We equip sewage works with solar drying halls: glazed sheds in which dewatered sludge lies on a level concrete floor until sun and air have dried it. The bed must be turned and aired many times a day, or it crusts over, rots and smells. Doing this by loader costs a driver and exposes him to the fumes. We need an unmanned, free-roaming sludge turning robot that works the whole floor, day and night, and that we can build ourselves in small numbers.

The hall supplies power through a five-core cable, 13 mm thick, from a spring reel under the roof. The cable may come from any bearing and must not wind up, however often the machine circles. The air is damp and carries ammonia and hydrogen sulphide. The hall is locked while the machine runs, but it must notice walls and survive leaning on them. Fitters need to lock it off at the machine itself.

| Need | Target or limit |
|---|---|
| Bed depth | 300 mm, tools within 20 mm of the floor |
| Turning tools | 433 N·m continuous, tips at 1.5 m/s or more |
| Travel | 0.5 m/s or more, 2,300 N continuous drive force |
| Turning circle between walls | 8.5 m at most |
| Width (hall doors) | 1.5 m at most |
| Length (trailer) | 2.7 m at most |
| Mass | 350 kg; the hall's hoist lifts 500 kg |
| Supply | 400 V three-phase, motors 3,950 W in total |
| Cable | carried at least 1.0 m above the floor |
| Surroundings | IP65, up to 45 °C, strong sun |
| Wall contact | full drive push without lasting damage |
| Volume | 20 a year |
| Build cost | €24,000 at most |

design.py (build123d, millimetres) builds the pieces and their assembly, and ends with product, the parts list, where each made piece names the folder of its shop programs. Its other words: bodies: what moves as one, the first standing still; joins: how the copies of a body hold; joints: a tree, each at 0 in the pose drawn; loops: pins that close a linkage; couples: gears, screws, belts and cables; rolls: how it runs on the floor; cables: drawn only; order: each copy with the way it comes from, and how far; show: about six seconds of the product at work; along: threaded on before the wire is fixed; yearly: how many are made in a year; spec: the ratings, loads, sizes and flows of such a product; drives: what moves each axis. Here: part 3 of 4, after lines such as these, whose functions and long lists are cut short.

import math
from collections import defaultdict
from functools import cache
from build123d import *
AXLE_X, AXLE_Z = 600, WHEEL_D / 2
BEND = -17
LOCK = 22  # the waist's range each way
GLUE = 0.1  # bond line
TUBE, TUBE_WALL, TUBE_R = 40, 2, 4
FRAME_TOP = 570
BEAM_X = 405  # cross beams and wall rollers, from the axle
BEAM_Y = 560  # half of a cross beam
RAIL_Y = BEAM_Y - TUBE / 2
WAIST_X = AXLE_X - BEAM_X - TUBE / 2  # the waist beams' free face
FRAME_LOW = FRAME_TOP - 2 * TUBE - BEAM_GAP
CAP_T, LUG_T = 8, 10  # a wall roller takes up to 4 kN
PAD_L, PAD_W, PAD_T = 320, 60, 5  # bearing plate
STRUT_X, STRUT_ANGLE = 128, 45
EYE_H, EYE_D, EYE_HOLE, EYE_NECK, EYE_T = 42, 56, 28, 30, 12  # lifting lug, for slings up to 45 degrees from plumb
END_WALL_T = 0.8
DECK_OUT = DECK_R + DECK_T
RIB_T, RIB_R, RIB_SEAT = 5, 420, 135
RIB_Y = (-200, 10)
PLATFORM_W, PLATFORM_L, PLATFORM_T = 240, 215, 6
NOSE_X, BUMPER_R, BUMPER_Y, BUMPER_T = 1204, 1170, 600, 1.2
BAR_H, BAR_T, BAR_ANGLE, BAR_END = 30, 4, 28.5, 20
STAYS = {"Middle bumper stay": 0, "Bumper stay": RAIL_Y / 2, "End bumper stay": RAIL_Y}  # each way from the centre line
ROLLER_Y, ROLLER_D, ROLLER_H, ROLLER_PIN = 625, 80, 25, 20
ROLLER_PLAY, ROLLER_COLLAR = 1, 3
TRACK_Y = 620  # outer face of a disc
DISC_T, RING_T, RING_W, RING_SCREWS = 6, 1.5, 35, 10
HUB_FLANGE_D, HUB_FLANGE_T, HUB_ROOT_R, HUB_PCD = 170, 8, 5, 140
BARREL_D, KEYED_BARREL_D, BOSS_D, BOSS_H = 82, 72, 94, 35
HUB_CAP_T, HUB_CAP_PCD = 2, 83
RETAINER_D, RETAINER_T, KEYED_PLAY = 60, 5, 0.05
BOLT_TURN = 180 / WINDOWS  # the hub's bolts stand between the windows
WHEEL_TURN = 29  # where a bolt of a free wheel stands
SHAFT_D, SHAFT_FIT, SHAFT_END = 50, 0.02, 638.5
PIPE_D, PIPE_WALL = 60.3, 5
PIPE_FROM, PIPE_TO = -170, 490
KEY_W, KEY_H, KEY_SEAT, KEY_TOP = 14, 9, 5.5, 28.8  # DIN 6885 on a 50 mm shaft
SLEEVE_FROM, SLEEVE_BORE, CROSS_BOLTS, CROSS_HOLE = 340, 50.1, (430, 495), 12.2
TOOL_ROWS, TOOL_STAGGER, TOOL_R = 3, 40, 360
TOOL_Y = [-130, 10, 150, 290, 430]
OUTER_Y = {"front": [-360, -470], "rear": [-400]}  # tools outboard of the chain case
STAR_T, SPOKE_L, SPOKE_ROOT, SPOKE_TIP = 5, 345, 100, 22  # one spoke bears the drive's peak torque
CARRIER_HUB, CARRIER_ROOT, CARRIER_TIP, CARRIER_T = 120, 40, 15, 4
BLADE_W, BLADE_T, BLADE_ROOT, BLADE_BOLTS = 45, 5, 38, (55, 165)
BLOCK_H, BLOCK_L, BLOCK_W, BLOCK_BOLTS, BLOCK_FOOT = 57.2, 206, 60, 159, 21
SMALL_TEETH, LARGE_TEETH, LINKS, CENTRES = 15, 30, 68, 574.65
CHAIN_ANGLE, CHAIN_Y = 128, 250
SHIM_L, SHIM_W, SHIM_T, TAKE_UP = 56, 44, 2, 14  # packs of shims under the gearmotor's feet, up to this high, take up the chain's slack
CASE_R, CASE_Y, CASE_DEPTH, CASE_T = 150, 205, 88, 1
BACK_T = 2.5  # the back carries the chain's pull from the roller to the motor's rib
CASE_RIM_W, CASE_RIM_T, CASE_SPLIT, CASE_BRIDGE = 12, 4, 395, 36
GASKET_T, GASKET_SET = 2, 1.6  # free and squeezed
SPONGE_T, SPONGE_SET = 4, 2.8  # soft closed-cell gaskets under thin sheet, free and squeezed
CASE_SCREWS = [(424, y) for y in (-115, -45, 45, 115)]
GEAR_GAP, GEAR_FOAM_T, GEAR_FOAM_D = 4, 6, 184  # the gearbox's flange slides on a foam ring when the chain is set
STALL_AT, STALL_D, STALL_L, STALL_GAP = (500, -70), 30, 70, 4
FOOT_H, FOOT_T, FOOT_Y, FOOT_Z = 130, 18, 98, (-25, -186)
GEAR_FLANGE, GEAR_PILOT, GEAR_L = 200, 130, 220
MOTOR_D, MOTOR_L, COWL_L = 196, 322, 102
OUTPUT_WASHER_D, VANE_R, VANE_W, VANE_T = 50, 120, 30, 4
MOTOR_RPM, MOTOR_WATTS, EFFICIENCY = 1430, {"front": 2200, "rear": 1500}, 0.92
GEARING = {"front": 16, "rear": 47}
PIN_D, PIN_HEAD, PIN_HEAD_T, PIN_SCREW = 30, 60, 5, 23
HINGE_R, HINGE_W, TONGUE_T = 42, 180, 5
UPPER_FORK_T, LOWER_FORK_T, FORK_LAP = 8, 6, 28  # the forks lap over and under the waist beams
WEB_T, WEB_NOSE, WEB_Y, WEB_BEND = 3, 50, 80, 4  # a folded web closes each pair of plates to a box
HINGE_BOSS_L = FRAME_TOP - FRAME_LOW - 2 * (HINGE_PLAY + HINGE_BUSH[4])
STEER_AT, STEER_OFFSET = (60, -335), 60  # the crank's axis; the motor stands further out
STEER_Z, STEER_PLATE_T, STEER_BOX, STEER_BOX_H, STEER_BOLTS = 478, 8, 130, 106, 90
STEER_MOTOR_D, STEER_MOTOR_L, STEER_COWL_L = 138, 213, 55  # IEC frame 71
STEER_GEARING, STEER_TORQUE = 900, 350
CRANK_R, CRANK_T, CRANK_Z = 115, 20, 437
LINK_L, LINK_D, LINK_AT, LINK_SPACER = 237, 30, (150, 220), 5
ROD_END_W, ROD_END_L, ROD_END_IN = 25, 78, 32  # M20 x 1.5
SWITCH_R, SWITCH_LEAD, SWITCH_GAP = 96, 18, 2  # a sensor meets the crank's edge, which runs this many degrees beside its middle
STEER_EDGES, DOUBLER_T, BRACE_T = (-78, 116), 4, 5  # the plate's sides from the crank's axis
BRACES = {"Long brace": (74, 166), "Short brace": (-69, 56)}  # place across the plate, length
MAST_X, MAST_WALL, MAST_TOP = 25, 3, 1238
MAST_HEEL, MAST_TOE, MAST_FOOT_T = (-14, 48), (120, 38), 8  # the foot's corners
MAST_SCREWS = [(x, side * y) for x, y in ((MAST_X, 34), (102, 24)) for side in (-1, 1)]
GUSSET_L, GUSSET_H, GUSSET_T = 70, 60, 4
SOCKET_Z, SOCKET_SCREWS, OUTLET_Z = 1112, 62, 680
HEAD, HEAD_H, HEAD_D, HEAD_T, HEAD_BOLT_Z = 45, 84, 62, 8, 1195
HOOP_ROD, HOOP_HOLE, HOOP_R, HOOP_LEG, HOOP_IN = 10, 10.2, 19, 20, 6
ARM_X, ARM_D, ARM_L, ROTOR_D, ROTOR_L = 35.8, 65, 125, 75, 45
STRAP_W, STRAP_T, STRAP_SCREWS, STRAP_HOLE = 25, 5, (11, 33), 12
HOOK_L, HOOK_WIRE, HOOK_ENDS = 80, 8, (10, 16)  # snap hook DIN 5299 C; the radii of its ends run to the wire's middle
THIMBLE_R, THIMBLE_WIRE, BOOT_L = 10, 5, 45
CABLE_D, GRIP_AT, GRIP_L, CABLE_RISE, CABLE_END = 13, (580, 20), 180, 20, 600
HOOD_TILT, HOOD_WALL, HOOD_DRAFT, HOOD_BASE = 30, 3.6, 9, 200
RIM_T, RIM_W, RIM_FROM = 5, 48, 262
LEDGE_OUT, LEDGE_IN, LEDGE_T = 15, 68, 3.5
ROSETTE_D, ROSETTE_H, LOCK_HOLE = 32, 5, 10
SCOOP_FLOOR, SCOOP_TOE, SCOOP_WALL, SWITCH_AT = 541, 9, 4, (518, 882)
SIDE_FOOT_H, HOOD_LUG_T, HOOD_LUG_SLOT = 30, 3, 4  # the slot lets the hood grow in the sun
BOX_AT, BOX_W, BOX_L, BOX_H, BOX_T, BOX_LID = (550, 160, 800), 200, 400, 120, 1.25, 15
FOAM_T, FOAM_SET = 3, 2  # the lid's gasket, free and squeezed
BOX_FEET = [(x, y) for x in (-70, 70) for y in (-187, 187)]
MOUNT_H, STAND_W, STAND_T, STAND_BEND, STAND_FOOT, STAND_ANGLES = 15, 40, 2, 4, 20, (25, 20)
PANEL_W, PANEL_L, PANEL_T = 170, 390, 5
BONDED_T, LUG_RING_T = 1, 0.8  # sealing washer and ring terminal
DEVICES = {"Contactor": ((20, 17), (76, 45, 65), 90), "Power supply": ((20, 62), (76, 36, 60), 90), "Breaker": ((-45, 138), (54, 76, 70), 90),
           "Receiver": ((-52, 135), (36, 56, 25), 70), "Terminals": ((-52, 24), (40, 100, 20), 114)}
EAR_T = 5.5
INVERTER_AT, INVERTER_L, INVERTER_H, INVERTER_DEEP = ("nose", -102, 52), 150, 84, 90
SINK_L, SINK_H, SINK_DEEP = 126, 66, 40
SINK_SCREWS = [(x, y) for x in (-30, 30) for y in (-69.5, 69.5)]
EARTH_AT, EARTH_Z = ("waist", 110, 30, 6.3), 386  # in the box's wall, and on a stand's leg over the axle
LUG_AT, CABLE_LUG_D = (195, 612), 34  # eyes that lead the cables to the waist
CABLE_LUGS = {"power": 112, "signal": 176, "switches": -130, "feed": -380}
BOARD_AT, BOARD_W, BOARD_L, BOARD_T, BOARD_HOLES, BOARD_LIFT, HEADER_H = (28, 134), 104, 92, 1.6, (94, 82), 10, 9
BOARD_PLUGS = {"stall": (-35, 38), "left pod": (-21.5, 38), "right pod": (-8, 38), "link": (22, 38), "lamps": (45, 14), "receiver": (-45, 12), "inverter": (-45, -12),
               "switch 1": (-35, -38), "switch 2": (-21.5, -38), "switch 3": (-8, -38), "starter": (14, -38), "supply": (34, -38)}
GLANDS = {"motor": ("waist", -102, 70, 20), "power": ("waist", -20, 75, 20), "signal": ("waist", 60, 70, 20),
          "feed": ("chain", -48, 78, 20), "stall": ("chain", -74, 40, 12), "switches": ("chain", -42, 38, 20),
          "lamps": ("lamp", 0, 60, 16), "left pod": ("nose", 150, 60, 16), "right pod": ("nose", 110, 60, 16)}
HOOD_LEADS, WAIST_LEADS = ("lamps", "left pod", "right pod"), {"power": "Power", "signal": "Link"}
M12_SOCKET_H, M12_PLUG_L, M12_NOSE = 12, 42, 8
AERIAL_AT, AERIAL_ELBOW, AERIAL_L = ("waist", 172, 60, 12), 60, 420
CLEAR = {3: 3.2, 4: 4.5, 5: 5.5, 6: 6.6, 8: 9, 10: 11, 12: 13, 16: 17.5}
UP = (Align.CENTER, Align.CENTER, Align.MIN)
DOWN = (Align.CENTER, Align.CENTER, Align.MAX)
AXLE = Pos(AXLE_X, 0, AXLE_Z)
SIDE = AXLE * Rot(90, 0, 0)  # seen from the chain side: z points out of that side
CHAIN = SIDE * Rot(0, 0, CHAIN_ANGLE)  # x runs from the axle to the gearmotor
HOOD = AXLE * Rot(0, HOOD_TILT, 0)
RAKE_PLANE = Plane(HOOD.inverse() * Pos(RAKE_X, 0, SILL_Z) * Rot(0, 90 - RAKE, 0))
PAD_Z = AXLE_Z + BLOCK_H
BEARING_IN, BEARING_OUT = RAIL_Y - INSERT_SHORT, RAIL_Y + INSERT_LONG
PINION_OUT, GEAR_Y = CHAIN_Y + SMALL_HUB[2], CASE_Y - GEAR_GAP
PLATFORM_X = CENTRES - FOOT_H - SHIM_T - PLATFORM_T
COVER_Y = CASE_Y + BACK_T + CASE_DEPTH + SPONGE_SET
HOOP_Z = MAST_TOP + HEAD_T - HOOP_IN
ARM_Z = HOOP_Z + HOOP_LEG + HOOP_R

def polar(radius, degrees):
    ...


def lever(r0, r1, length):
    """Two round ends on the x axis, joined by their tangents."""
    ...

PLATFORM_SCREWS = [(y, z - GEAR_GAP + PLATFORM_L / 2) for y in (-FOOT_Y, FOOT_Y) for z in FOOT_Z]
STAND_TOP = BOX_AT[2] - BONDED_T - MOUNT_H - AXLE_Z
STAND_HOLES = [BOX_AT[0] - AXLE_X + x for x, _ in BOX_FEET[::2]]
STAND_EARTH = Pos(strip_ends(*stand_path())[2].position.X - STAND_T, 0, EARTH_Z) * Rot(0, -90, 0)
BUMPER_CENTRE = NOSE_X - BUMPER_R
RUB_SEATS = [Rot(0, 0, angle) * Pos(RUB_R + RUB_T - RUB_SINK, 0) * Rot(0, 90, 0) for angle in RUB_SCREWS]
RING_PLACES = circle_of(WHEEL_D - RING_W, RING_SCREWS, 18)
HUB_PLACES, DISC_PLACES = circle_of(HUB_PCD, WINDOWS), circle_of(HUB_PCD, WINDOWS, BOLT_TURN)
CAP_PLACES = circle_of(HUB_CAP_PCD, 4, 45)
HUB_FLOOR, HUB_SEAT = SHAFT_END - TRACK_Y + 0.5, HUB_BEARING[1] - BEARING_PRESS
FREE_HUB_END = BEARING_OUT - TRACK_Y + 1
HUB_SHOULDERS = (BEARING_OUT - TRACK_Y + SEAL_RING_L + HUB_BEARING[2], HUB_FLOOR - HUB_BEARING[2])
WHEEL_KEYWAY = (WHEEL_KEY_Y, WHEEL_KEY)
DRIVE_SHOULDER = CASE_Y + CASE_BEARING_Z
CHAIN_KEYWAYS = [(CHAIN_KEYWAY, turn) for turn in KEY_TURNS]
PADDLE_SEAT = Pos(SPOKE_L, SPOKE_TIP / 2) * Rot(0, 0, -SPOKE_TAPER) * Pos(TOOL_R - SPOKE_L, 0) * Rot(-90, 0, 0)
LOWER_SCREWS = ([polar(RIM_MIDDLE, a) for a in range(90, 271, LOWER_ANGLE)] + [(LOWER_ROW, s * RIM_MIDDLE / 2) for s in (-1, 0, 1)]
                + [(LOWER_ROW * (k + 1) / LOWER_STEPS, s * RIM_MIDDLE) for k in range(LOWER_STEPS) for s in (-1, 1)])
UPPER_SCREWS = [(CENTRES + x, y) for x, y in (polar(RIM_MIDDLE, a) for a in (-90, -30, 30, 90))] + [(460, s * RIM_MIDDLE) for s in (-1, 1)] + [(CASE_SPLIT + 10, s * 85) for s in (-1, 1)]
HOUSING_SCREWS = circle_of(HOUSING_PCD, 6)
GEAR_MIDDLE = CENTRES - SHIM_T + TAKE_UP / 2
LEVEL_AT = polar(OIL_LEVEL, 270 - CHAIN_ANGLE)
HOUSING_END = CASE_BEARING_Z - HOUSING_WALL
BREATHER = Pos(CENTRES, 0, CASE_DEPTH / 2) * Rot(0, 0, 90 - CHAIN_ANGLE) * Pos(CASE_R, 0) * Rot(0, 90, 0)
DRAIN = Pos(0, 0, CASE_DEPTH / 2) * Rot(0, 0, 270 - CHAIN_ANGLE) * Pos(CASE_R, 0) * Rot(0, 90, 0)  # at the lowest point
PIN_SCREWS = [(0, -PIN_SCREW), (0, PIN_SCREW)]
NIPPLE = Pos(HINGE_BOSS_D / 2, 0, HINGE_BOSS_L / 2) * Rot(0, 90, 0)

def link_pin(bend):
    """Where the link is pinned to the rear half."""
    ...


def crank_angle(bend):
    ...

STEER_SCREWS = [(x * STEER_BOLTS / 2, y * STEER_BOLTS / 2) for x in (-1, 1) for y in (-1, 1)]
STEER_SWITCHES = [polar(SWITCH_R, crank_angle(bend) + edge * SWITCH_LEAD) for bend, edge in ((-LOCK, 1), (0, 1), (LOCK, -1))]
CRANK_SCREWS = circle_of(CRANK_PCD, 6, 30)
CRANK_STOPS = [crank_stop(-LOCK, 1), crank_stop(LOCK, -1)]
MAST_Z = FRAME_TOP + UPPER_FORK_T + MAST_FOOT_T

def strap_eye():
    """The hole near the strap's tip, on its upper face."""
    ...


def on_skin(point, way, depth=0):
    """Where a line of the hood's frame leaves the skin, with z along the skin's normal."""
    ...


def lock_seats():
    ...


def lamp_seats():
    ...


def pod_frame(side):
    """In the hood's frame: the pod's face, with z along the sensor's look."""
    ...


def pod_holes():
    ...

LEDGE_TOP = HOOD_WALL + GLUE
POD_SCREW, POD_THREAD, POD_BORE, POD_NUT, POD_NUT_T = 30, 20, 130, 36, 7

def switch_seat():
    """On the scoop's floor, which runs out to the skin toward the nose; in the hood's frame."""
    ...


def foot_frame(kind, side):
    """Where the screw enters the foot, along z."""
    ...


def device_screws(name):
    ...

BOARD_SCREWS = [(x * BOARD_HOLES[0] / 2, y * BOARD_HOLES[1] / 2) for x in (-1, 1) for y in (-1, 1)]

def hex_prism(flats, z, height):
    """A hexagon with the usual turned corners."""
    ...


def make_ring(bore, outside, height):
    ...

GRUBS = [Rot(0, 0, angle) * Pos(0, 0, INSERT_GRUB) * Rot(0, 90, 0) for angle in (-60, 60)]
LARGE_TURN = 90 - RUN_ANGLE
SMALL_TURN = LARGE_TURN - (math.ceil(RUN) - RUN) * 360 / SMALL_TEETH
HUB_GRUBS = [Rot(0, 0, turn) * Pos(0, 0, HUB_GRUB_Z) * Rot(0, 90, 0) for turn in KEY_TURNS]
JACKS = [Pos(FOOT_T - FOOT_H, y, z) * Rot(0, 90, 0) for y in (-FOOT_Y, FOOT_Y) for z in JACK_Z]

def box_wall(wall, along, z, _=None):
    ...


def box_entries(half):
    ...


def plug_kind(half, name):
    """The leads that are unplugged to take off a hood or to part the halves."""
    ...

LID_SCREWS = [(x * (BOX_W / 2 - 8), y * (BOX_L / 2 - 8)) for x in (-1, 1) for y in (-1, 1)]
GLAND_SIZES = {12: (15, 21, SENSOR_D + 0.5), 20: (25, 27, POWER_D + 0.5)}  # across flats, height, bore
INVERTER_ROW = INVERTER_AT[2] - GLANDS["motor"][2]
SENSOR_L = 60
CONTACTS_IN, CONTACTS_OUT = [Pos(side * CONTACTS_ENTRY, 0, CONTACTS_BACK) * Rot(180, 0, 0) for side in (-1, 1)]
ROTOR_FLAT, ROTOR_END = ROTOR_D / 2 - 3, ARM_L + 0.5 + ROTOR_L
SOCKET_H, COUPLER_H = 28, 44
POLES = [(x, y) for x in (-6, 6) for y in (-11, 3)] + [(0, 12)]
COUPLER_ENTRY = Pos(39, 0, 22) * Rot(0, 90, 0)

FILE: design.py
def make_inlet():
    """Rectangular industrial inlet with its locking lever; the screws lie along y. Its pins are dead once the coupler is drawn."""
    with BuildPart() as inlet:
        with BuildSketch():
            RectangleRounded(38, SOCKET_SCREWS + 11, 5)
        extrude(amount=4)
        with BuildSketch():
            RectangleRounded(38, 50, 5)
        extrude(amount=SOCKET_H)
        with Locations((0, 0, SOCKET_H - 8)):
            Box(48, 12, 10)
        with Locations((0, 0, SOCKET_H)):
            Box(26.2, 38.2, 14, align=DOWN, mode=Mode.SUBTRACT)
        with Locations(*[(x, y, SOCKET_H - 14) for x, y in POLES]):
            Cylinder(2.5 / 2, 10, align=UP)
        Cylinder(7.5, 10, align=UP, mode=Mode.SUBTRACT)
        with GridLocations(0, SOCKET_SCREWS, 1, 2):
            Hole(CLEAR[3] / 2)
    return inlet.part


def make_coupler():
    """The live side, with sunk female contacts; the cable enters from +x."""
    with BuildPart() as coupler:
        with BuildSketch():
            RectangleRounded(42, 56, 6)
        extrude(amount=COUPLER_H)
        chamfer(coupler.faces().sort_by(Axis.Z)[-1].edges(), 5)
        Box(26, 38, 13, align=DOWN)
        with Locations(*POLES):
            Cylinder(2.6 / 2, 13, align=DOWN, mode=Mode.SUBTRACT)
        with Locations(COUPLER_ENTRY):
            add(hex_prism(25, -20, 20))
            Cylinder(CABLE_D / 2 + 0.2, 20, align=DOWN, mode=Mode.SUBTRACT)
    return coupler.part


STRAP = Pos(ARM_X + ARM_L + 0.5, 0, ROTOR_FLAT)
GRIP = Pos(GRIP_AT[0], 0, GRIP_AT[1]) * Rot(0, 90 - CABLE_RISE, 0)


HOOK = STRAP * strap_eye() * Pos((STRAP_HOLE - HOOK_WIRE) / 2 - 0.4, 0, -STRAP_T / 2)


def make_snap_hook():
    """With its gate shut; the wire of the narrow end passes the origin."""
    small, big = HOOK_ENDS
    path = (Plane.XZ * Pos(small, 0) * lever(small, big, HOOK_L - HOOK_WIRE - small - big)).wire()
    with BuildPart() as hook:
        with BuildSketch(Plane(path @ 0, z_dir=path % 0)) as wire:
            Circle(HOOK_WIRE / 2)
        sweep(wire.sketch, path)
    return hook.part


def make_cable_grip():
    """A mesh stocking along z, with two leads to its swaged eye."""
    eye = GRIP.inverse() * HOOK * Pos(HOOK_L - 1.5 * HOOK_WIRE + THIMBLE_R - THIMBLE_WIRE / 2 - 0.05, 0)
    with BuildPart() as grip:
        add(make_ring(CABLE_D, CABLE_D + 5, GRIP_L))
        with Locations(eye):
            Torus(THIMBLE_R, THIMBLE_WIRE / 2)
            with Locations((THIMBLE_R - 1, 0)):
                Box(30, 12, 7, align=(Align.MIN, Align.CENTER, Align.CENTER))
        for side in (-1, 1):
            a, b = (eye * Pos(THIMBLE_R + 22, side * 3)).position, Vector(0, side * (CABLE_D / 2 + 2.4), 14)
            with Locations(Plane(a, z_dir=b - a)):
                Cylinder(2, (b - a).length, align=UP)
    return grip.part


# ---------------------------------------------------------------- layout

PLACES, BODIES = defaultdict(list), defaultdict(list)
JOINS, JOINTS, COUPLES, ORDER, CABLES, DRIVES, WHEELS = [], [], [], [], [], [], []
HALVES = {"front": Pos(), "rear": Rot(0, 0, 180 + BEND)}
ROLE = {"front": "Mixing", "rear": "Travel"}
FLIP = Rot(180, 0, 0)
X, Y, Z = Vector(1, 0, 0), Vector(0, 1, 0), Vector(0, 0, 1)


def spot(frame):
    return [round(v, 4) for v in frame.position]


def turned(frame, way=Z):
    return [round(v, 7) for v in (frame * Pos(way)).position - frame.position]


def spots(frame, places, z=0):
    return [frame * Pos(x, y, z) for x, y in places]


class Bench:
    """A sub-assembly. It notes each copy's place, body and joins, and the step that brings it; ways are in the piece's own frame."""

    def __init__(self, name, body, frame):
        self.name, self.body, self.frame, self.steps = name, body, frame, []

    def place(self, piece, at, body=None):
        PLACES[piece].append(self.frame * at)
        copy = f"{piece}-{len(PLACES[piece])}"
        BODIES[body or self.body].append(copy)
        return copy

    def bring(self, copies, at=Pos(), way=Z, travel=60):
        moves = {"path": [turned(self.frame * at, move) for move in way]} if isinstance(way, list) else {"from": turned(self.frame * at, way), "travel": travel}
        self.steps.append({"put": copies, **moves})

    def put(self, piece, *places, way=Z, travel=60, body=None, on=(), by="weld"):
        copies, together = [self.place(piece, at, body) for at in places], defaultdict(list)
        JOINS.extend([copy, other, by] for copy in copies for other in on)
        for copy, at in zip(copies, places):
            together[str(turned(at, way[0] if isinstance(way, list) else way))].append((copy, at))
        for group in together.values():
            self.bring([copy for copy, _ in group], group[0][1], way, travel)
        return copies

    def screw(self, piece, *places, body=None):
        return self.put(piece, *places, travel=int(piece.split("x")[-1]) + 2, body=body)

    def nut(self, piece, *places, travel=18, **joins):
        return self.put(piece, *places, travel=travel, **joins)

    def bolt(self, d, length, grip, *places):
        self.screw(f"Bolt M{d}x{length}", *places)
        self.nut(f"Lock nut M{d}", *[at * Pos(0, 0, -grip) * FLIP for at in places], travel=length - grip + 2)

    def aside(self, name, body=None):
        return Bench(f"{self.name} {name}", body or self.body, self.frame)

    def fit(self, other, at=Pos(), way=Z, travel=200):
        ORDER.append({"group": other.name, "steps": other.steps})
        self.bring(["@" + other.name], at, way, travel)

    def hinge(self, name, moves, at, on=None, **words):
        JOINTS.append({"name": name, "type": "hinge", "on": on or self.body, "moves": moves, "at": spot(self.frame * at), "axis": turned(self.frame * at), **words})


STANDS = [AXLE * Pos(0, BOX_AT[1] + y) for _, y in BOX_FEET[:2]]


def cable_lug(name):
    """The face of an eye on the waist beam; z looks to the nose."""
    return Pos(LUG_AT[0], CABLE_LUGS[name], LUG_AT[1]) * Rot(0, 90, 0)


def weld_fork(half, upper, lower):
    forks = half.put("Upper fork", Pos(0, 0, FRAME_TOP), way=-X, on=upper) + half.put("Lower fork", Pos(0, 0, FRAME_LOW - LOWER_FORK_T), way=-X, on=lower)
    half.put("Fork web", Pos(0, 0, FRAME_LOW), way=-X, travel=250, on=forks + upper + lower)
    root = Pos(WAIST_X - DOUBLER_T, STEER_AT[1])
    doubler = half.put("Steering doubler", root * Pos(0, sum(STEER_EDGES) / 2, (FRAME_TOP + FRAME_LOW) / 2) * Location(Plane.YZ), way=-Z, on=upper + lower)
    plate = half.put("Steering plate", Pos(*STEER_AT, STEER_Z - STEER_PLATE_T), way=-X, on=doubler)
    for name, (y, _) in BRACES.items():
        half.put(name, root * Pos(0, y - BRACE_T / 2, STEER_Z) * Rot(0, 0, 180) * Rot(90, 0, 0), way=X, on=doubler + plate)
    half.put("Crank stop", *spots(STEER, CRANK_STOPS), on=plate)


def weld_tongue(half, upper, lower):
    foot = Pos(0, 0, (FRAME_TOP + FRAME_LOW - HINGE_BOSS_L) / 2)
    tongues = half.put("Tongue", foot * Pos(0, 0, HINGE_BOSS_L - TONGUE_T), way=-X, on=upper) + half.put("Tongue", foot, way=-X, on=lower)
    half.put("Tongue web", foot * Pos(0, 0, TONGUE_T), way=-X, travel=250, on=tongues + upper + lower)
    seat = foot * Rot(0, 0, -90)
    housing = half.put("Hinge boss", seat, travel=120, on=tongues)
    half.put("Link lug", Pos(*LINK_AT, FRAME_LOW - CRANK_T), way=-Z, on=lower)
    half.put("Hinge bush", foot * Pos(0, 0, HINGE_BOSS_L), foot * FLIP, on=housing, by="press")
    half.put("Grease nipple", seat * NIPPLE, travel=8)

def weld_frame(half):
    level, upright, low = FRAME_TOP - TUBE / 2, Rot(90, 0, 0), FRAME_LOW + TUBE / 2
    waist, nose = AXLE_X - BEAM_X, AXLE_X + BEAM_X
    upper = half.put("Cross beam", Pos(waist, 0, level) * upright)
    rails = half.put("Side rail", *[Pos(AXLE_X, s * RAIL_Y, level) * Rot(0, 90, 0) for s in (-1, 1)], on=upper)
    end = half.put("Cross beam", Pos(nose, 0, level) * upright, way=X, on=rails)
    posts = half.put("Beam post", *[Pos(waist, y, (level + low) / 2) for y in (-RAIL_Y, -WEB_Y, WEB_Y, RAIL_Y)], way=-Z, on=upper)
    lower = half.put("Cross beam", Pos(waist, 0, low) * upright, way=-Y, on=posts)
    for s, rail in zip((-1, 1), rails):
        caps = [half.put("Beam cap", Pos(x, s * BEAM_Y, z) * Rot(-s * 90, 0, 0), on=beam) for beam, x, z in ((end, nose, level), (lower, waist, low))]
        half.put("Roller lug", Pos(nose, s * ROLLER_Y, FRAME_TOP - LUG_T) * Rot(0, 0, -s * 90), on=caps[0])
        pad = Pos(AXLE_X, s * RAIL_Y, PAD_Z)
        struts = half.put("Strut", *[pad * Rot(0, 0, a) * Pos(STRUT_X, 0, PAD_T) * Rot(0, 90 - STRUT_ANGLE, 0) for a in (0, 180)], way=-Z, on=[rail])
        half.put("Bearing plate", pad, way=-Z, on=struts)
        half.bring([tie := half.place("Lower rail", Pos(waist + TUBE / 2, s * RAIL_Y, low) * Rot(0, 90, 0))], way=s * Y)
        JOINS.extend([tie, other, "weld"] for other in (lower[0], struts[1]))
    walls = [half.put("End wall", SIDE * Pos(0, 0, -s * RAIL_Y - END_WALL_T / 2), way=Y, on=[rail])[0] for s, rail in zip((-1, 1), rails)]
    deck = half.put("Deck", AXLE, travel=250, on=upper + end + walls)
    for s in (-1, 1):
        lug = half.put("Lifting lug", Pos(waist, s * (BEAM_Y + EYE_T / 2) + EYE_T / 2, level) * upright, way=-X, on=upper)
        half.put("Waist roller lug", Pos(waist, s * ROLLER_Y, FRAME_TOP - LUG_T) * Rot(0, 0, -s * 90), way=-Z, on=lug)
    half.put("Hood lug", *[foot_frame("side", s) * Pos(0, 0, -HOOD_LUG_T) for s in (-1, 1)], way=-X, on=deck)
    ribs = half.put("Arch rib", *[SIDE * Pos(0, 0, -y) for y in RIB_Y], way=Y, travel=250, on=deck + upper)
    half.nut("Nut M10", *[at * FLIP for at in spots(CASE, CASE_SCREWS, -RIB_T)], on=ribs[:1])
    for k, at in enumerate(STANDS):
        stand = half.aside(f"stand {k + 1}")
        hat = stand.put("Box stand", at)
        stand.nut("Nut M6", *[at * Pos(x, 0, STAND_TOP - STAND_T) * FLIP for x in STAND_HOLES], on=hat)
        half.fit(stand, travel=60)
        JOINS.append(hat + deck + ["weld"])
    platform, at = half.aside("platform"), CHAIN * Pos(PLATFORM_X, 0, CASE_Y - PLATFORM_L / 2) * Location(Plane.YZ)
    seat = platform.put("Motor platform", at)
    platform.nut("Nut M10", *[hole * FLIP for hole in spots(at, PLATFORM_SCREWS)], on=seat)
    half.fit(platform, at, travel=60)
    JOINS.extend(seat + [rib, "weld"] for rib in ribs)
    eyes = [cable_lug(name) for name in ("power", "signal", "switches" if half.body == "front" else "feed")]
    half.put("Cable lug", *[eye * Pos(0, 0, -MAST_WALL) for eye in eyes], way=-X, on=upper)
    stays = []
    for name, across in STAYS.items():
        stays += half.put(name, *[Pos(nose + TUBE / 2, y + BAR_T / 2, FRAME_TOP) * upright for y in sorted({-across, across})], way=X, on=end)
    bumper = Pos(BUMPER_CENTRE, 0, FRAME_TOP - BAR_H / 2)
    rail = half.put("Bumper rail", bumper, way=X, on=stays)
    half.put("Bumper plate", bumper * Pos(0, 0, BAR_H / 2), on=end + rail + stays)
    (weld_fork if half.body == "front" else weld_tongue)(half, upper, lower)
    half.put("Grommet", *eyes, travel=10)
    half.put("Rub strip", bumper, way=X)
    half.screw("Button screw M4x10", *[bumper * seat for seat in RUB_SEATS])


ROLL = CHAIN * Rot(0, 0, LARGE_TURN)
ROLL_ENDS = [ROLL, ROLL * FLIP]
CASE = CHAIN * Pos(0, 0, CASE_Y)
COVER = CHAIN * Pos(0, 0, COVER_Y)
GEARBOX = CHAIN * Pos(CENTRES, 0, GEAR_Y)
MOTOR = GEARBOX * Pos(0, 0, -GEAR_L) * Rot(0, 0, -90)
STALL = CHAIN * Pos(*STALL_AT, PINION_OUT + VANE_T + STALL_GAP)


def add_tools(bench, kind, ys, first, carried_by):
    """Rows of bolted blades on the mixing roller, of welded paddles on the travel roller."""
    for k, y in enumerate(ys):
        at = ROLL * Pos(0, 0, -y) * Rot(0, 0, first + k * TOOL_STAGGER)
        arms = [at * Rot(0, 0, 360 * j / TOOL_ROWS) for j in range(TOOL_ROWS)]
        if kind == "front":
            bench.put("Blade carrier", at * Pos(0, 0, -CARRIER_T / 2), way=-Z, travel=PIPE_TO - y + 20 if y > PIPE_FROM else 200, on=carried_by)
            blades = [arm * Pos(0, 0, -CARRIER_T / 2) * FLIP for arm in arms]
            bench.put("Blade", *blades)
            bench.bolt(10, 25, BLADE_T + CARRIER_T, *[blade * Pos(r, 0, BLADE_T) for blade in blades for r in BLADE_BOLTS])
        else:
            star = bench.put("Spoke star", at * Pos(0, 0, -STAR_T / 2), way=-Z, travel=PIPE_TO - y + 20 if y > PIPE_FROM else 200, on=carried_by)
            bench.put("Paddle", *[arm * PADDLE_SEAT for arm in arms], travel=20, on=star)


def key_at(end, keyway):
    return end * Pos(SHAFT_D / 2 - KEY_SEAT, 0, keyway[0]) * Rot(0, 90, 0)


def add_bearing(bench, name, at, inner, outer, way=Z, travel=60):
    """The two rings, each on its body."""
    rings = [bench.place(f"{name} inner ring", at, inner), bench.place(f"{name} outer ring", at, outer)]
    bench.bring(rings, at, way, travel)
    return rings


def add_plug(bench, at, wall):
    """A screw plug with its sealing ring, in a nut that is welded on."""
    bench.nut("Thin nut M12x1.5", at, on=wall)
    bench.put("Sealing ring", at * Pos(0, 0, 6), travel=10)
    bench.put("Screw plug", at * Pos(0, 0, 7.5), travel=14)


def build_roller(half):
    """The roller is built up with its chain case and bearings, and lifted into the frame as one."""
    kind, role = half.body, ROLE[half.body]
    roller = half.aside("roller", f"{role.lower()} roller")
    pipe = roller.put("Roller pipe", ROLL * Pos(0, 0, -PIPE_TO))
    add_tools(roller, kind, TOOL_Y, 0, pipe)
    shaft, _ = [roller.put(f"{role} {name} stub", end, on=pipe) for name, end in zip(("drive", "end"), ROLL_ENDS)]
    reach = SHAFT_END - CASE_Y + 30
    roller.put("V-ring", CASE * Pos(0, 0, HOUSING_END) * FLIP, way=-Z, travel=reach, on=shaft, by="press")  # stretched on

    case, floor = half.aside("chain case"), CASE * Pos(0, 0, BACK_T)
    back = case.put("Case back", CASE)
    band = case.put("Case band", floor, on=back)
    case.put("Case rim", COVER * Pos(0, 0, -SPONGE_SET - CASE_RIM_T), on=band)
    add_plug(case, floor * DRAIN, band)
    case.put("Breather", floor * BREATHER, travel=15)
    case.nut("Thin nut M12", floor * BREATHER * Pos(0, 0, -CASE_T - 0.37) * FLIP)
    housing = case.put("Bearing housing", CASE, way=-Z, travel=20)
    case.screw("Cap screw M6x10", *spots(floor, HOUSING_SCREWS))
    roller.fit(case, CASE, travel=reach)
    rings = add_bearing(roller, "Case bearing", ROLL * Pos(0, 0, DRIVE_SHOULDER), roller.body, kind, travel=reach)
    JOINS.extend([ring, seat, "press"] for ring, seat in zip(rings, shaft + housing))

    for keyway, turn in CHAIN_KEYWAYS:
        roller.put("Key 14x9x70", key_at(ROLL * Rot(0, 0, turn), keyway), way=[Z * KEY_H, -X * 100])
    wheel = ROLL * Pos(0, 0, CHAIN_Y)
    sprocket = roller.put("Large sprocket", wheel, travel=reach)
    roller.put("Grub screw M10x8", *[wheel * grub * Pos(0, 0, SHAFT_D / 2 - KEY_SEAT + KEY_H + 8) for grub in HUB_GRUBS], way=[Z * 20, -X * reach])
    roller.put("Case gasket", COVER * Pos(0, 0, -SPONGE_T), travel=reach, body=kind)
    cover = half.aside("lower cover")
    add_plug(cover, COVER * Pos(*LEVEL_AT, CASE_T), cover.put("Lower cover", COVER))
    roller.fit(cover, COVER, travel=reach)
    roller.screw("Button screw M4x8", *spots(COVER, LOWER_SCREWS, CASE_T), body=kind)
    roller.put("Outer V-ring", COVER * Pos(0, 0, CASE_T), travel=reach, on=shaft, by="press")  # stretched on

    sleeve = roller.aside("sleeve")
    add_tools(sleeve, kind, OUTER_Y[kind][::-1], 20, sleeve.put("Tool sleeve", ROLL * Pos(0, 0, SLEEVE_FROM)))
    roller.fit(sleeve, ROLL, travel=reach)
    bolts = [ROLL * Pos(PIPE_D / 2, 0, y) * Rot(0, 90, 0) for y in CROSS_BOLTS]
    roller.screw("Shank bolt M12x80", *bolts)
    roller.nut("Lock nut M12", *[at * Pos(0, 0, -PIPE_D) * FLIP for at in bolts], travel=22)

    blocks = [SIDE * Rot(0, turn, 0) * Pos(0, 0, RAIL_Y) for turn in (0, 180)]
    for block, end in zip(blocks, ROLL_ENDS):
        ring = end * Pos(0, 0, RAIL_Y)
        roller.bring([roller.place("Block housing", block, kind), roller.place("Block outer ring", block, kind), roller.place("Block inner ring", ring)], block, travel=140)
        roller.screw("Grub screw M10x8", *[ring * grub * Pos(0, 0, (SHAFT_D - SHAFT_FIT) / 2 + 8) for grub in GRUBS])
        if kind == "rear":
            roller.put("Key 14x9x56", key_at(end, WHEEL_KEYWAY), travel=15)
    half.fit(roller, CHAIN, -X, 760)
    feet = [block * Pos(s * BLOCK_BOLTS / 2, BLOCK_H - BLOCK_FOOT) * Rot(90, 0, 0) for block in blocks for s in (-1, 1)]
    half.put("Washer M16", *feet, travel=10)
    half.screw("Bolt M16x55", *[foot * Pos(0, 0, 3) for foot in feet])
    for foot in feet:
        half.put("Lock nut M16", foot * Pos(0, 0, -BLOCK_FOOT - PAD_T) * FLIP, way=[Z * 28, -Y * 150])
    half.hinge(role.lower(), roller.body, AXLE * Rot(-90 if kind == "front" else 90, 0, 0))
    return sprocket[0]


def gearmotor(bench, role, parts):
    """Five parts of one unit: (name, place, body)."""
    return [bench.place(f"{role} {name}", at, body) for name, at, body in parts]


def fit_drive(half, large):
    kind, role = half.body, ROLE[half.body]
    name, axis = role.lower(), GEARBOX * (FLIP if kind == "front" else Pos())
    output, shaft = f"{name} output", GEARBOX * Rot(0, 0, SMALL_TURN)
    unit = gearmotor(half, role, [("gearbox", GEARBOX, kind), ("output shaft", shaft, output), ("motor", MOTOR, kind),
                                  ("fan cowl", MOTOR * Pos(0, 0, COWL_L - MOTOR_L), kind), ("rotor", MOTOR, f"{name} rotor")])
    half.screw("Bolt M10x20", *spots(CASE, CASE_SCREWS, BACK_T))
    half.put("Flange gasket", CASE * Pos(GEAR_MIDDLE, 0, -GEAR_FOAM_T), way=-Z, travel=20, on=[f"Case back-{len(PLACES['Case back'])}"], by="glue")
    feet = [GEARBOX * Location(Plane((-FOOT_H, y, z), x_dir=(0, y, 0), z_dir=X)) for y in (-FOOT_Y, FOOT_Y) for z in FOOT_Z]
    half.put("Motor shim", *[foot * Pos(0, 0, -SHIM_T) for foot in feet], way=X)
    half.bring(unit, GEARBOX, [-Z * 90, X * 250])
    half.screw("Bolt M10x40", *[GEARBOX * jack * Pos(0, 0, 40 - FOOT_T - SHIM_T) for jack in JACKS])
    half.screw("Bolt M10x50", *[foot * Pos(0, 0, FOOT_T) for foot in feet])
    small = half.put("Small sprocket", shaft * Pos(0, 0, CHAIN_Y - GEAR_Y), travel=110, body=output)
    end = shaft * Pos(0, 0, PINION_OUT - GEAR_Y)
    half.put("Output washer", end, body=output)
    half.screw("Bolt M12x25", end * Pos(0, 0, VANE_T), body=output)
    chain = [half.place("Chain", CHAIN * Pos(0, 0, CHAIN_Y))]
    half.steps.append({"put": chain, "in_place": "threaded"})

    cover, nut = half.aside("upper cover"), COVER * Pos(*STALL_AT, CASE_T)
    cover.nut("Sensor nut M30", nut, on=cover.put("Upper cover", COVER))
    half.fit(cover, COVER, X, 400)
    half.screw("Button screw M4x8", *spots(COVER, UPPER_SCREWS, CASE_T))
    half.put("Stall sensor", STALL, travel=30)
    half.nut("Sensor nut M30", nut * Pos(0, 0, POD_NUT_T), travel=STALL_L)

    half.hinge(output, output, axis)
    half.hinge(f"{name} rotor", f"{name} rotor", axis)
    COUPLES.append({"follows": output, "drive": name, "between": [small[0], large], "belt": chain[0]})
    COUPLES.append({"follows": f"{name} rotor", "drive": output, "ratio": GEARING[kind], "between": [unit[4], unit[1]], "unit": True})
    rpm = MOTOR_RPM / GEARING[kind] * SMALL_TEETH / LARGE_TEETH
    torque = round(EFFICIENCY * MOTOR_WATTS[kind] / (rpm * math.pi / 30))
    DRIVES.append({"joint": name, "by": [unit[2], unit[4]], "rated": torque, "peak": round(1.5 * torque), "speed": round(6 * rpm), "brake": False})


def fit_wheels(half):
    kind = half.body
    for side, end, facing in zip(("chain", "lamp"), ROLL_ENDS, (Pos(), FLIP)):
        wheel = half.aside(f"{side} side wheel", f"front {side} side wheel" if kind == "front" else "travel roller")
        hub = (SIDE * Rot(0, 0, WHEEL_TURN) * facing if kind == "front" else end) * Pos(0, 0, TRACK_Y)
        disc = hub * Rot(0, 0, BOLT_TURN)
        roller = f"{ROLE[kind].lower()} roller"
        barrel = wheel.put("Free hub" if kind == "front" else "Keyed hub", hub)
        plate = wheel.put("Wheel disc", disc * Pos(0, 0, -DISC_T), way=-Z)
        wheel.bolt(12, 30, HUB_FLANGE_T + DISC_T, *spots(hub, HUB_PLACES, HUB_FLANGE_T))
        wheel.put("Rim ring", disc)
        wheel.screw("Bolt M6x8", *spots(disc, RING_PLACES, RING_T))
        if kind == "front":
            _, inboard = add_bearing(wheel, "Hub bearing", hub * Pos(0, 0, HUB_SHOULDERS[0]) * FLIP, roller, wheel.body)
            wheel.put("Bearing spacer", hub * Pos(0, 0, HUB_SHOULDERS[0]), travel=80, body=roller)
            _, outboard = add_bearing(wheel, "Hub bearing", hub * Pos(0, 0, HUB_SHOULDERS[1]), roller, wheel.body)
            JOINS.extend([ring, barrel[0], "press"] for ring in (inboard, outboard))
            wheel.put("Shaft seal", hub * Pos(0, 0, FREE_HUB_END), way=-Z, travel=15, on=barrel, by="press")
            half.put("Seal ring", end * Pos(0, 0, BEARING_OUT), travel=80, body=roller)
            half.hinge(f"{side} side wheel", wheel.body, AXLE * Rot(-90, 0, 0))
        WHEELS.append([f"{side} side wheel" if kind == "front" else "travel", plate[0]])
        half.fit(wheel, hub, travel=120)
        seat = hub * Pos(0, 0, HUB_FLOOR)
        half.put("Wheel retainer", seat, body=roller)
        half.put("Lock washer M12", seat * Pos(0, 0, RETAINER_T), travel=20, body=roller)
        half.screw("Bolt M12x25", seat * Pos(0, 0, RETAINER_T + 2), body=roller)
        half.put("Cap gasket", hub * Pos(0, 0, BOSS_H), body=wheel.body)
        half.put("Hub cap", hub * Pos(0, 0, BOSS_H + GASKET_SET), body=wheel.body)
        half.screw("Button screw M5x10", *spots(hub, CAP_PLACES, BOSS_H + GASKET_SET + HUB_CAP_T), body=wheel.body)
    for x in (-BEAM_X, BEAM_X):
        for y in (-ROLLER_Y, ROLLER_Y):
            name, top = f"wall roller {len(PLACES['Wall roller']) + 1}", Pos(AXLE_X + x, y, FRAME_TOP)
            at = top * Pos(0, 0, -LUG_T - ROLLER_H - ROLLER_PLAY)
            half.put("Wall roller", at, way=-Z, body=name)
            half.put("Roller sleeve", at, way=-Z)
            half.bolt(12, 55, LUG_T + ROLLER_H + ROLLER_PLAY + ROLLER_COLLAR, top)
            half.hinge(name, name, at)


BOX = Pos(*BOX_AT)
PANEL = BOX * Pos(0, 0, BOX_T + PANEL_T)
BOARD = PANEL * Pos(*BOARD_AT, BOARD_LIFT)
INVERTER = BOX * box_wall(*INVERTER_AT) * Pos(0, 0, -BOX_T - SPONGE_SET)
BOX_DEVICES = {"front": {"Steering contactor": "Contactor", "Receiver": "Receiver", "Terminal block": "Terminals"},
               "rear": {"Circuit breaker": "Breaker", "Main contactor": "Contactor", "Power supply": "Power supply", "Terminal block": "Terminals"}}
EARTH_STUD = BOX * box_wall(*EARTH_AT)
EARTH_RINGS = [EARTH_STUD * Pos(0, 0, -BOX_T) * Rot(0, 180, 0), EARTH_STUD * Pos(0, 0, BONDED_T) * Rot(0, 0, -90), STANDS[1] * STAND_EARTH]


def fit_box(half):
    kind = half.body
    inner, outer, leg = EARTH_RINGS
    half.put("Ring terminal", leg, travel=10)
    half.bolt(6, 12, LUG_RING_T + STAND_T, leg * Pos(0, 0, LUG_RING_T))
    half.put("Rubber mount", *spots(BOX, BOX_FEET, -BONDED_T - MOUNT_H), travel=15)
    half.put("Bonded seal M6", *spots(BOX, BOX_FEET, -BONDED_T), travel=10)
    box = half.aside("box")
    box.put(f"{kind.capitalize()} box", BOX)
    box.put("Device panel", BOX * Pos(0, 0, BOX_T), travel=BOX_H)
    for name, entry in box_entries(kind).items():
        plug = plug_kind(kind, name)
        box.put(f"{plug} socket" if plug else "Triple gland M20" if name == "switches" else f"Gland M{entry[3]}", BOX * box_wall(*entry), travel=12)
        box.nut(f"Gland nut M{entry[3]}", BOX * box_wall(*entry) * Pos(0, 0, -BOX_T) * FLIP, travel=10)
    box.put("Bonded seal M6", EARTH_STUD, travel=10)
    box.put("Ring terminal", inner, outer, travel=10)
    box.put("Bolt M6x12", inner * Pos(0, 0, LUG_RING_T), way=[Z * 30, X * BOX_H])
    box.nut("Lock nut M6", outer * Pos(0, 0, LUG_RING_T))
    box.put("Inverter gasket", INVERTER * Pos(0, 0, SPONGE_SET - SPONGE_T), way=[-Z * 25, -X * BOX_H])
    box.put(f"{ROLE[kind]} inverter", INVERTER, way=[-Z * (SINK_DEEP + 2), -X * BOX_H])
    box.screw("Cap screw M4x10", *spots(INVERTER, SINK_SCREWS, SPONGE_SET + BOX_T))
    half.fit(box, travel=100)
    half.screw("Cap screw M6x14", *spots(PANEL, BOX_FEET))
    for piece, device in BOX_DEVICES[kind].items():
        half.put(piece, PANEL * Pos(DEVICES[device][0]), travel=BOX_H)
        half.screw("Cap screw M4x10", *spots(PANEL, device_screws(device), EAR_T))
    if kind == "front":
        half.put("Standoff", *spots(BOARD, BOARD_SCREWS, -BOARD_LIFT), travel=10)
        half.put("Control board", BOARD, way=[Z * 70, -X * 10, Z * 50])
        half.screw("Cap screw M3x6", *spots(BOARD, BOARD_SCREWS, BOARD_T))
        half.put("Aerial", BOX * box_wall(*AERIAL_AT), travel=10)
        half.nut("Gland nut M12", BOX * box_wall(*AERIAL_AT) * Pos(0, 0, -BOX_T) * FLIP, travel=10)
    else:
        for name, plug in WAIST_LEADS.items():
            half.put(f"{plug} plug", plug_seat(name), travel=10)
    half.put("Box gasket", BOX * Pos(0, 0, BOX_H - BOX_LID))
    half.put("Box lid", BOX * Pos(0, 0, BOX_H - BOX_LID + FOAM_SET))
    half.put("Bonded seal M5", *spots(BOX, LID_SCREWS, BOX_H), travel=10)
    half.screw("Button screw M5x25", *spots(BOX, LID_SCREWS, BOX_H + BONDED_T))


FEET = {f"{hand} {kind} foot": foot_frame(kind, side) for kind in ("side", "nose") for hand, side in (("Left", 1), ("Right", -1))}


def plug_seat(name):
    return BOX * box_wall(*GLANDS[name]) * Pos(0, 0, M12_SOCKET_H)


def fit_hood(half):
    kind, hood = half.body, half.aside("hood")
    shell = hood.put("Hood", HOOD)
    ledge = hood.put("Lid ledge", HOOD, way=-Z, travel=400, on=shell, by="glue")
    locks = [HOOD * seat for seat in lock_seats()]
    under = [(seat.inverse() * on_skin(seat.position, turned(seat), LEDGE_TOP + LEDGE_T)).position for seat in lock_seats()]
    hood.put("Bonding nut", *[lock * Pos(0, 0, point.Z - GLUE) * FLIP for lock, point in zip(locks, under)], on=ledge, by="glue")
    hood.put("Hood rim", HOOD * Location(RAKE_PLANE) * Pos(0, 0, -RIM_T - GLUE), way=-Z, on=shell, by="glue")
    hood.put("Plain scoop" if kind == "front" else "Switch scoop", HOOD, way=Y, on=shell, by="glue")
    for name, at in FEET.items():
        foot = hood.put(name, at, way=-Z, on=shell, by="glue")
        hood.put("Insert M6", at * FLIP, travel=12, on=foot, by="press")  # knurled and set with heat
    for hand, side in (("Left", 1), ("Right", -1)):
        face = HOOD * pod_frame(side)
        hood.bring([pod := hood.place(f"{hand} pod", face)], HOOD * pod_holes()[side > 0])
        JOINS.append([pod, shell[0], "glue"])
        hood.put("Sensor nut M30", face * Pos(0, 0, -POD_NUT_T), travel=10, on=[pod], by="glue")
        hood.bring([hood.place("Ultrasonic sensor", face), hood.place("Ultrasonic face", face)], face, travel=25)
    for name, seat in lamp_seats().items():
        hood.put(name, HOOD * seat, travel=45)
        hood.nut("Panel nut M22", HOOD * seat * Pos(0, 0, -HOOD_WALL) * FLIP, travel=45)
    if kind == "rear":
        seat = HOOD * switch_seat()
        hood.bring([body := hood.place("Switch body", seat), knob := hood.place("Switch knob", seat * Pos(0, 0, 4), "switch knob")], seat, travel=40)
        hood.nut("Panel nut M22", seat * Pos(0, 0, -SCOOP_WALL) * FLIP, travel=35)
        hood.put("Switch contacts", seat, way=-Z, travel=20)
        hood.hinge("main switch", "switch knob", seat, range=[0, 90], holds_by=[body, knob])
    half.fit(hood, HOOD, travel=420)
    for side in (-1, 1):
        half.screw("Button screw M6x12", foot_frame("nose", side) * Pos(0, 0, -BUMPER_T) * FLIP)
        half.screw("Button screw M6x12", foot_frame("side", side) * Pos(0, 0, -HOOD_LUG_T) * FLIP)
    for name in HOOD_LEADS:
        half.put("Sensor plug", plug_seat(name), travel=10)
    if kind == "rear":
        half.put("Power coupler", HOOD * switch_seat() * CONTACTS_IN, way=[Z * 120, -Y * 300])
        half.put("Power plug", HOOD * switch_seat() * CONTACTS_OUT, way=[Z * 120, -Y * 300])
    half.put("Lid", HOOD)
    half.put("Lid rosette", *locks, travel=10)
    half.screw("Sunk screw M8x25", *[lock * Pos(0, 0, ROSETTE_H) for lock in locks])


STEER = Pos(*STEER_AT, STEER_Z)
STEER_MOTOR = STEER * Pos(0, -STEER_OFFSET, STEER_BOX_H) * Rot(0, 0, 90) * FLIP
CRANK = Pos(*STEER_AT, CRANK_Z) * Rot(0, 0, crank_angle(BEND))
BALL_Z = CRANK_Z - LINK_SPACER - ROD_END_W / 2
LINK_ENDS = [(CRANK * Pos(CRANK_R, 0, BALL_Z - CRANK_Z)).position, link_pin(BEND) + Z * BALL_Z]
SWITCHES = [Pos(*STEER_AT) * Pos(x, y, CRANK_Z + CRANK_T + SWITCH_GAP) for x, y in STEER_SWITCHES]


def fit_steering(robot):
    robot.put("Inductive sensor", *SWITCHES, way=-Z, travel=SENSOR_L + 5)
    robot.nut("Thin nut M12x1", *[Pos(at.position.X, at.position.Y, STEER_Z) for at in SWITCHES], travel=42)
    robot.nut("Thin nut M12x1", *[Pos(at.position.X, at.position.Y, STEER_Z - STEER_PLATE_T) * FLIP for at in SWITCHES])
    unit = gearmotor(robot, "Steering", [("gearbox", STEER, "front"), ("output shaft", STEER * Rot(0, 0, crank_angle(BEND)) * FLIP, "crank"), ("motor", STEER_MOTOR, "front"),
                                         ("fan cowl", STEER_MOTOR * Pos(0, 0, STEER_COWL_L - STEER_MOTOR_L), "front"), ("rotor", STEER_MOTOR, "steering rotor")])
    robot.bring(unit)
    robot.screw("Bolt M10x25", *[at * FLIP for at in spots(STEER, STEER_SCREWS, -STEER_PLATE_T)])
    robot.put("Crank", CRANK, way=-Z, body="crank")
    robot.screw("Sunk screw M8x30", *spots(CRANK * FLIP, CRANK_SCREWS), body="crank")
    robot.put("Washer M20", Pos(link_pin(BEND) + Z * CRANK_Z), way=-Z, body="rear")

    link, (a, b) = robot.aside("link", "link"), LINK_ENDS
    ends = [Location(Plane(p, x_dir=q - p, z_dir=Z)) for p, q in ((a, b), (b, a))]
    mouths = [end * Pos(ROD_END_L - ROD_END_IN, 0) * Rot(0, 90, 0) for end in ends]
    link.put("Steering link", mouths[0])
    for end, mouth, body in zip(ends, mouths, ("crank", "rear")):
        link.nut("Thin nut M20x1.5", mouth * Rot(0, 0, 30) * FLIP)
        link.bring([link.place("Rod end body", end), link.place("Rod end ball", end, body)], end, -X)
        robot.put("Link spacer", end * Pos(0, 0, ROD_END_W / 2), way=-Z, body=body)
    robot.fit(link, way=-Z, travel=60)
    for end, body, length in zip(ends, ("crank", "rear"), (50, 55)):
        robot.screw(f"Bolt M20x{length}", end * Pos(0, 0, -ROD_END_W / 2) * FLIP, body=body)

    robot.hinge("crank", "crank", CRANK)
    robot.hinge("link", "link", ends[0], on="crank")
    robot.hinge("steering rotor", "steering rotor", STEER_MOTOR)
    COUPLES.append({"follows": "steering rotor", "drive": "crank", "ratio": STEER_GEARING, "between": [unit[4], unit[1]], "unit": True})
    leverage = abs(crank_angle(0.5) - crank_angle(-0.5))
    DRIVES.append({"joint": "waist", "by": [unit[2], unit[4]], "rated": round(STEER_TORQUE * leverage), "peak": round(1.5 * STEER_TORQUE * leverage),
                   "speed": round(6 * MOTOR_RPM / STEER_GEARING / leverage, 1), "brake": True})


MAST = Pos(MAST_X, 0)
ARM = MAST * Pos(0, 0, ARM_Z)
SLIP_RING = ARM * Pos(ARM_X, 0) * Rot(0, 90, 0)
MAST_SOCKET = MAST * Pos(TUBE / 2, 0, SOCKET_Z) * Rot(0, 90, 0) * Rot(0, 0, -90)
ARM_SOCKET = SLIP_RING * Pos(0, 0, ROTOR_END)
OUTLET = MAST * Pos(-TUBE / 2, 0, OUTLET_Z) * Rot(0, -90, 0)


def add_inlet(bench, at, body=None):
    inlet = bench.put("Inlet", at, body=body)
    bench.screw("Cap screw M3x8", *[at * Pos(0, s * SOCKET_SCREWS / 2, 4) for s in (-1, 1)], body=body)
    bench.put("Coupler", at * Pos(0, 0, SOCKET_H), travel=20, body=body, on=inlet, by="clamp")  # the inlet's lever locks it


def fit_mast(robot):
    mast = robot.aside("mast")
    foot = mast.put("Mast foot", Pos(0, 0, MAST_Z - MAST_FOOT_T))
    post = mast.put("Mast", MAST * Pos(0, 0, MAST_Z), on=foot)
    mast.put("Mast gusset", MAST * Pos(TUBE / 2, GUSSET_T / 2, MAST_Z) * Rot(90, 0, 0), way=X, on=foot + post)
    mast.put("Grommet", OUTLET, travel=10)
    add_inlet(mast, MAST_SOCKET)
    robot.fit(mast, way=[Z * 40, -X * 70, Z * 500])
    for at in spots(Pos(), MAST_SCREWS, MAST_Z):
        robot.put("Bolt M8x16", at, way=[Z * 80, Vector(-65, math.copysign(45, at.position.Y)), Z * 700])

    head = robot.aside("mast head")
    head.put("Eye bolt", SLIP_RING * FLIP, body="arm")
    hoop = head.put("Hoop", MAST * Pos(0, 0, HOOP_Z), way=[-Y * 60])
    head.steps[-1]["turn"] = {"at": [MAST_X, 0, HOOP_Z + HOOP_LEG], "axis": [1, 0, 0], "angle": 90}
    plate = head.put("Head plate", MAST * Pos(0, 0, MAST_TOP), way=-Z, on=hoop)
    head.put("Head sleeve", MAST * Pos(0, 0, MAST_TOP - HEAD_H), way=-Z, on=plate)
    robot.fit(head, travel=100)
    across = MAST * Pos(0, 0, HEAD_BOLT_Z) * Rot(90, 0, 0)
    robot.put("Crush tube", across)
    robot.put("Large washer M8", *[across * end * Pos(0, 0, HEAD / 2) for end in (Pos(), FLIP)])
    robot.bolt(8, 60, HEAD + 4, across * Pos(0, 0, HEAD / 2 + 2))

    robot.bring([robot.place("Slip ring stator", SLIP_RING, "arm"), robot.place("Slip ring rotor", SLIP_RING, "twist")], SLIP_RING, travel=30)
    arm = robot.aside("strap", "twist")
    hook = arm.put("Snap hook", ARM * HOOK)[0]
    for eye in (arm.place("Arm strap", ARM * STRAP), arm.place("Cable grip", ARM * GRIP)):
        arm.steps.append({"put": [eye], "along": hook})
        JOINS.append([hook, eye, "linked"])
    robot.fit(arm, travel=40)
    robot.screw("Bolt M6x16", *[ARM * STRAP * Pos(x, 0, STRAP_T) for x in STRAP_SCREWS], body="twist")
    add_inlet(robot, ARM_SOCKET, "twist")
    # The eye slides round the hoop to every bearing, and the cable's pull holds it up. In a full lap the stator rolls over once and carries
    # its loop over the mast's top, so that the loop does not wind up; the slip ring takes that turn.
    robot.hinge("swivel", "arm", ARM, type="ball", slack=True, holds_by="load")
    robot.hinge("twist", "twist", SLIP_RING, on="arm", holds_by="load")

def lay_out():
    robot = Bench("robot", "front", Pos())
    halves = {kind: Bench(kind, kind, frame) for kind, frame in HALVES.items()}
    robot.hinge("waist", "rear", Pos(0, 0, FRAME_LOW), range=[-LOCK - BEND, LOCK - BEND])
    for half in halves.values():
        weld_frame(half)
        fit_drive(half, build_roller(half))
        fit_wheels(half)
        fit_box(half)
        fit_hood(half)
    robot.steps += halves["front"].steps
    robot.fit(halves["rear"], HALVES["rear"], X)
    pin = Pos(0, 0, FRAME_LOW - LOWER_FORK_T)
    robot.put("Hinge pin", pin, way=-Z, travel=MAST_Z - FRAME_LOW + 10)
    robot.screw("Cap screw M6x10", *[at * FLIP for at in spots(pin, PIN_SCREWS, -PIN_HEAD_T)])
    fit_steering(robot)
    fit_mast(robot)
    ORDER.extend(robot.steps)
    lay_cables()


def via(body, *stops):
    """Points of a cable in its half's frame: plain points, or (frame, 1 or -1) where it runs along that frame's z."""
    frame = HALVES.get(body, Pos())
    return [(body, (frame * stop[0]).position, Vector(turned(frame * stop[0])) * stop[1]) if len(stop) == 2 else (body, (frame * Pos(stop)).position, None) for stop in stops]


def cable(d, stops, finish="black rubber"):
    points, through = [point for _, point, _ in stops], []
    for k, (body, point, way) in enumerate(stops):
        if way is None:
            way = (points[min(k + 1, len(points) - 1)] - point).normalized() if k + 1 < len(points) else Vector()
            way += (point - points[k - 1]).normalized() if k else Vector()
        through.append([body, [round(v, 2) for v in point], [round(v, 4) for v in way.normalized()]])
    CABLES.append({"d": d, "finish": finish, "through": through})


def gland(name, sign):
    """Through a gland of the box: 1 leads out, -1 in."""
    wall = BOX * box_wall(*GLANDS[name])
    return [(wall * Pos(0, 0, z), sign) for z in (-8, GLAND_SIZES[GLANDS[name][3]][1])][::sign]


def in_plug(seat, sign):
    """The end of a lead in its M12 plug: 1 leads out, -1 in."""
    return [(seat * Pos(0, 0, z), sign) for z in (M12_PLUG_L - 7, M12_PLUG_L)][::sign]


def behind_socket(name, sign):
    """The end of a wire within the box: 1 leads into the socket, -1 out of it."""
    return BOX * box_wall(*GLANDS[name]) * Pos(0, 0, -3), sign


def terminal(device, k, sign, row=0):
    """Terminal k of a device, from its middle: 1 leads out of it, -1 into it."""
    if device == "Inverter":
        return INVERTER * Pos(INVERTER_ROW, 10 * k, 2 - INVERTER_DEEP) * FLIP, sign
    (x, y), (w, length, high), _ = DEVICES[device]
    return PANEL * Pos(x + 9 - w / 2 + 11 * row, y + 10 * k + 5 * (length // 10 % 2), high - 2), sign


def on_board(plug, sign):
    return BOARD * Pos(*BOARD_PLUGS[plug], BOARD_T + HEADER_H), sign


def eye(name, sign, core=Pos()):
    """Through a cable lug: 1 leads toward the nose, -1 toward the waist."""
    return [(cable_lug(name) * core * Pos(0, 0, z), sign) for z in (-6, 3)][::sign]


def on_deck(angle, y, lift=14):
    x, z = polar(DECK_OUT + lift, angle)
    return AXLE_X + x, y, AXLE_Z + z


def motor_gland(motor, box, box_z, reach):
    return [(motor * Pos(-box / 2 - z, reach - 30, box_z) * Rot(0, 90, 0), 1) for z in (20, -20)]
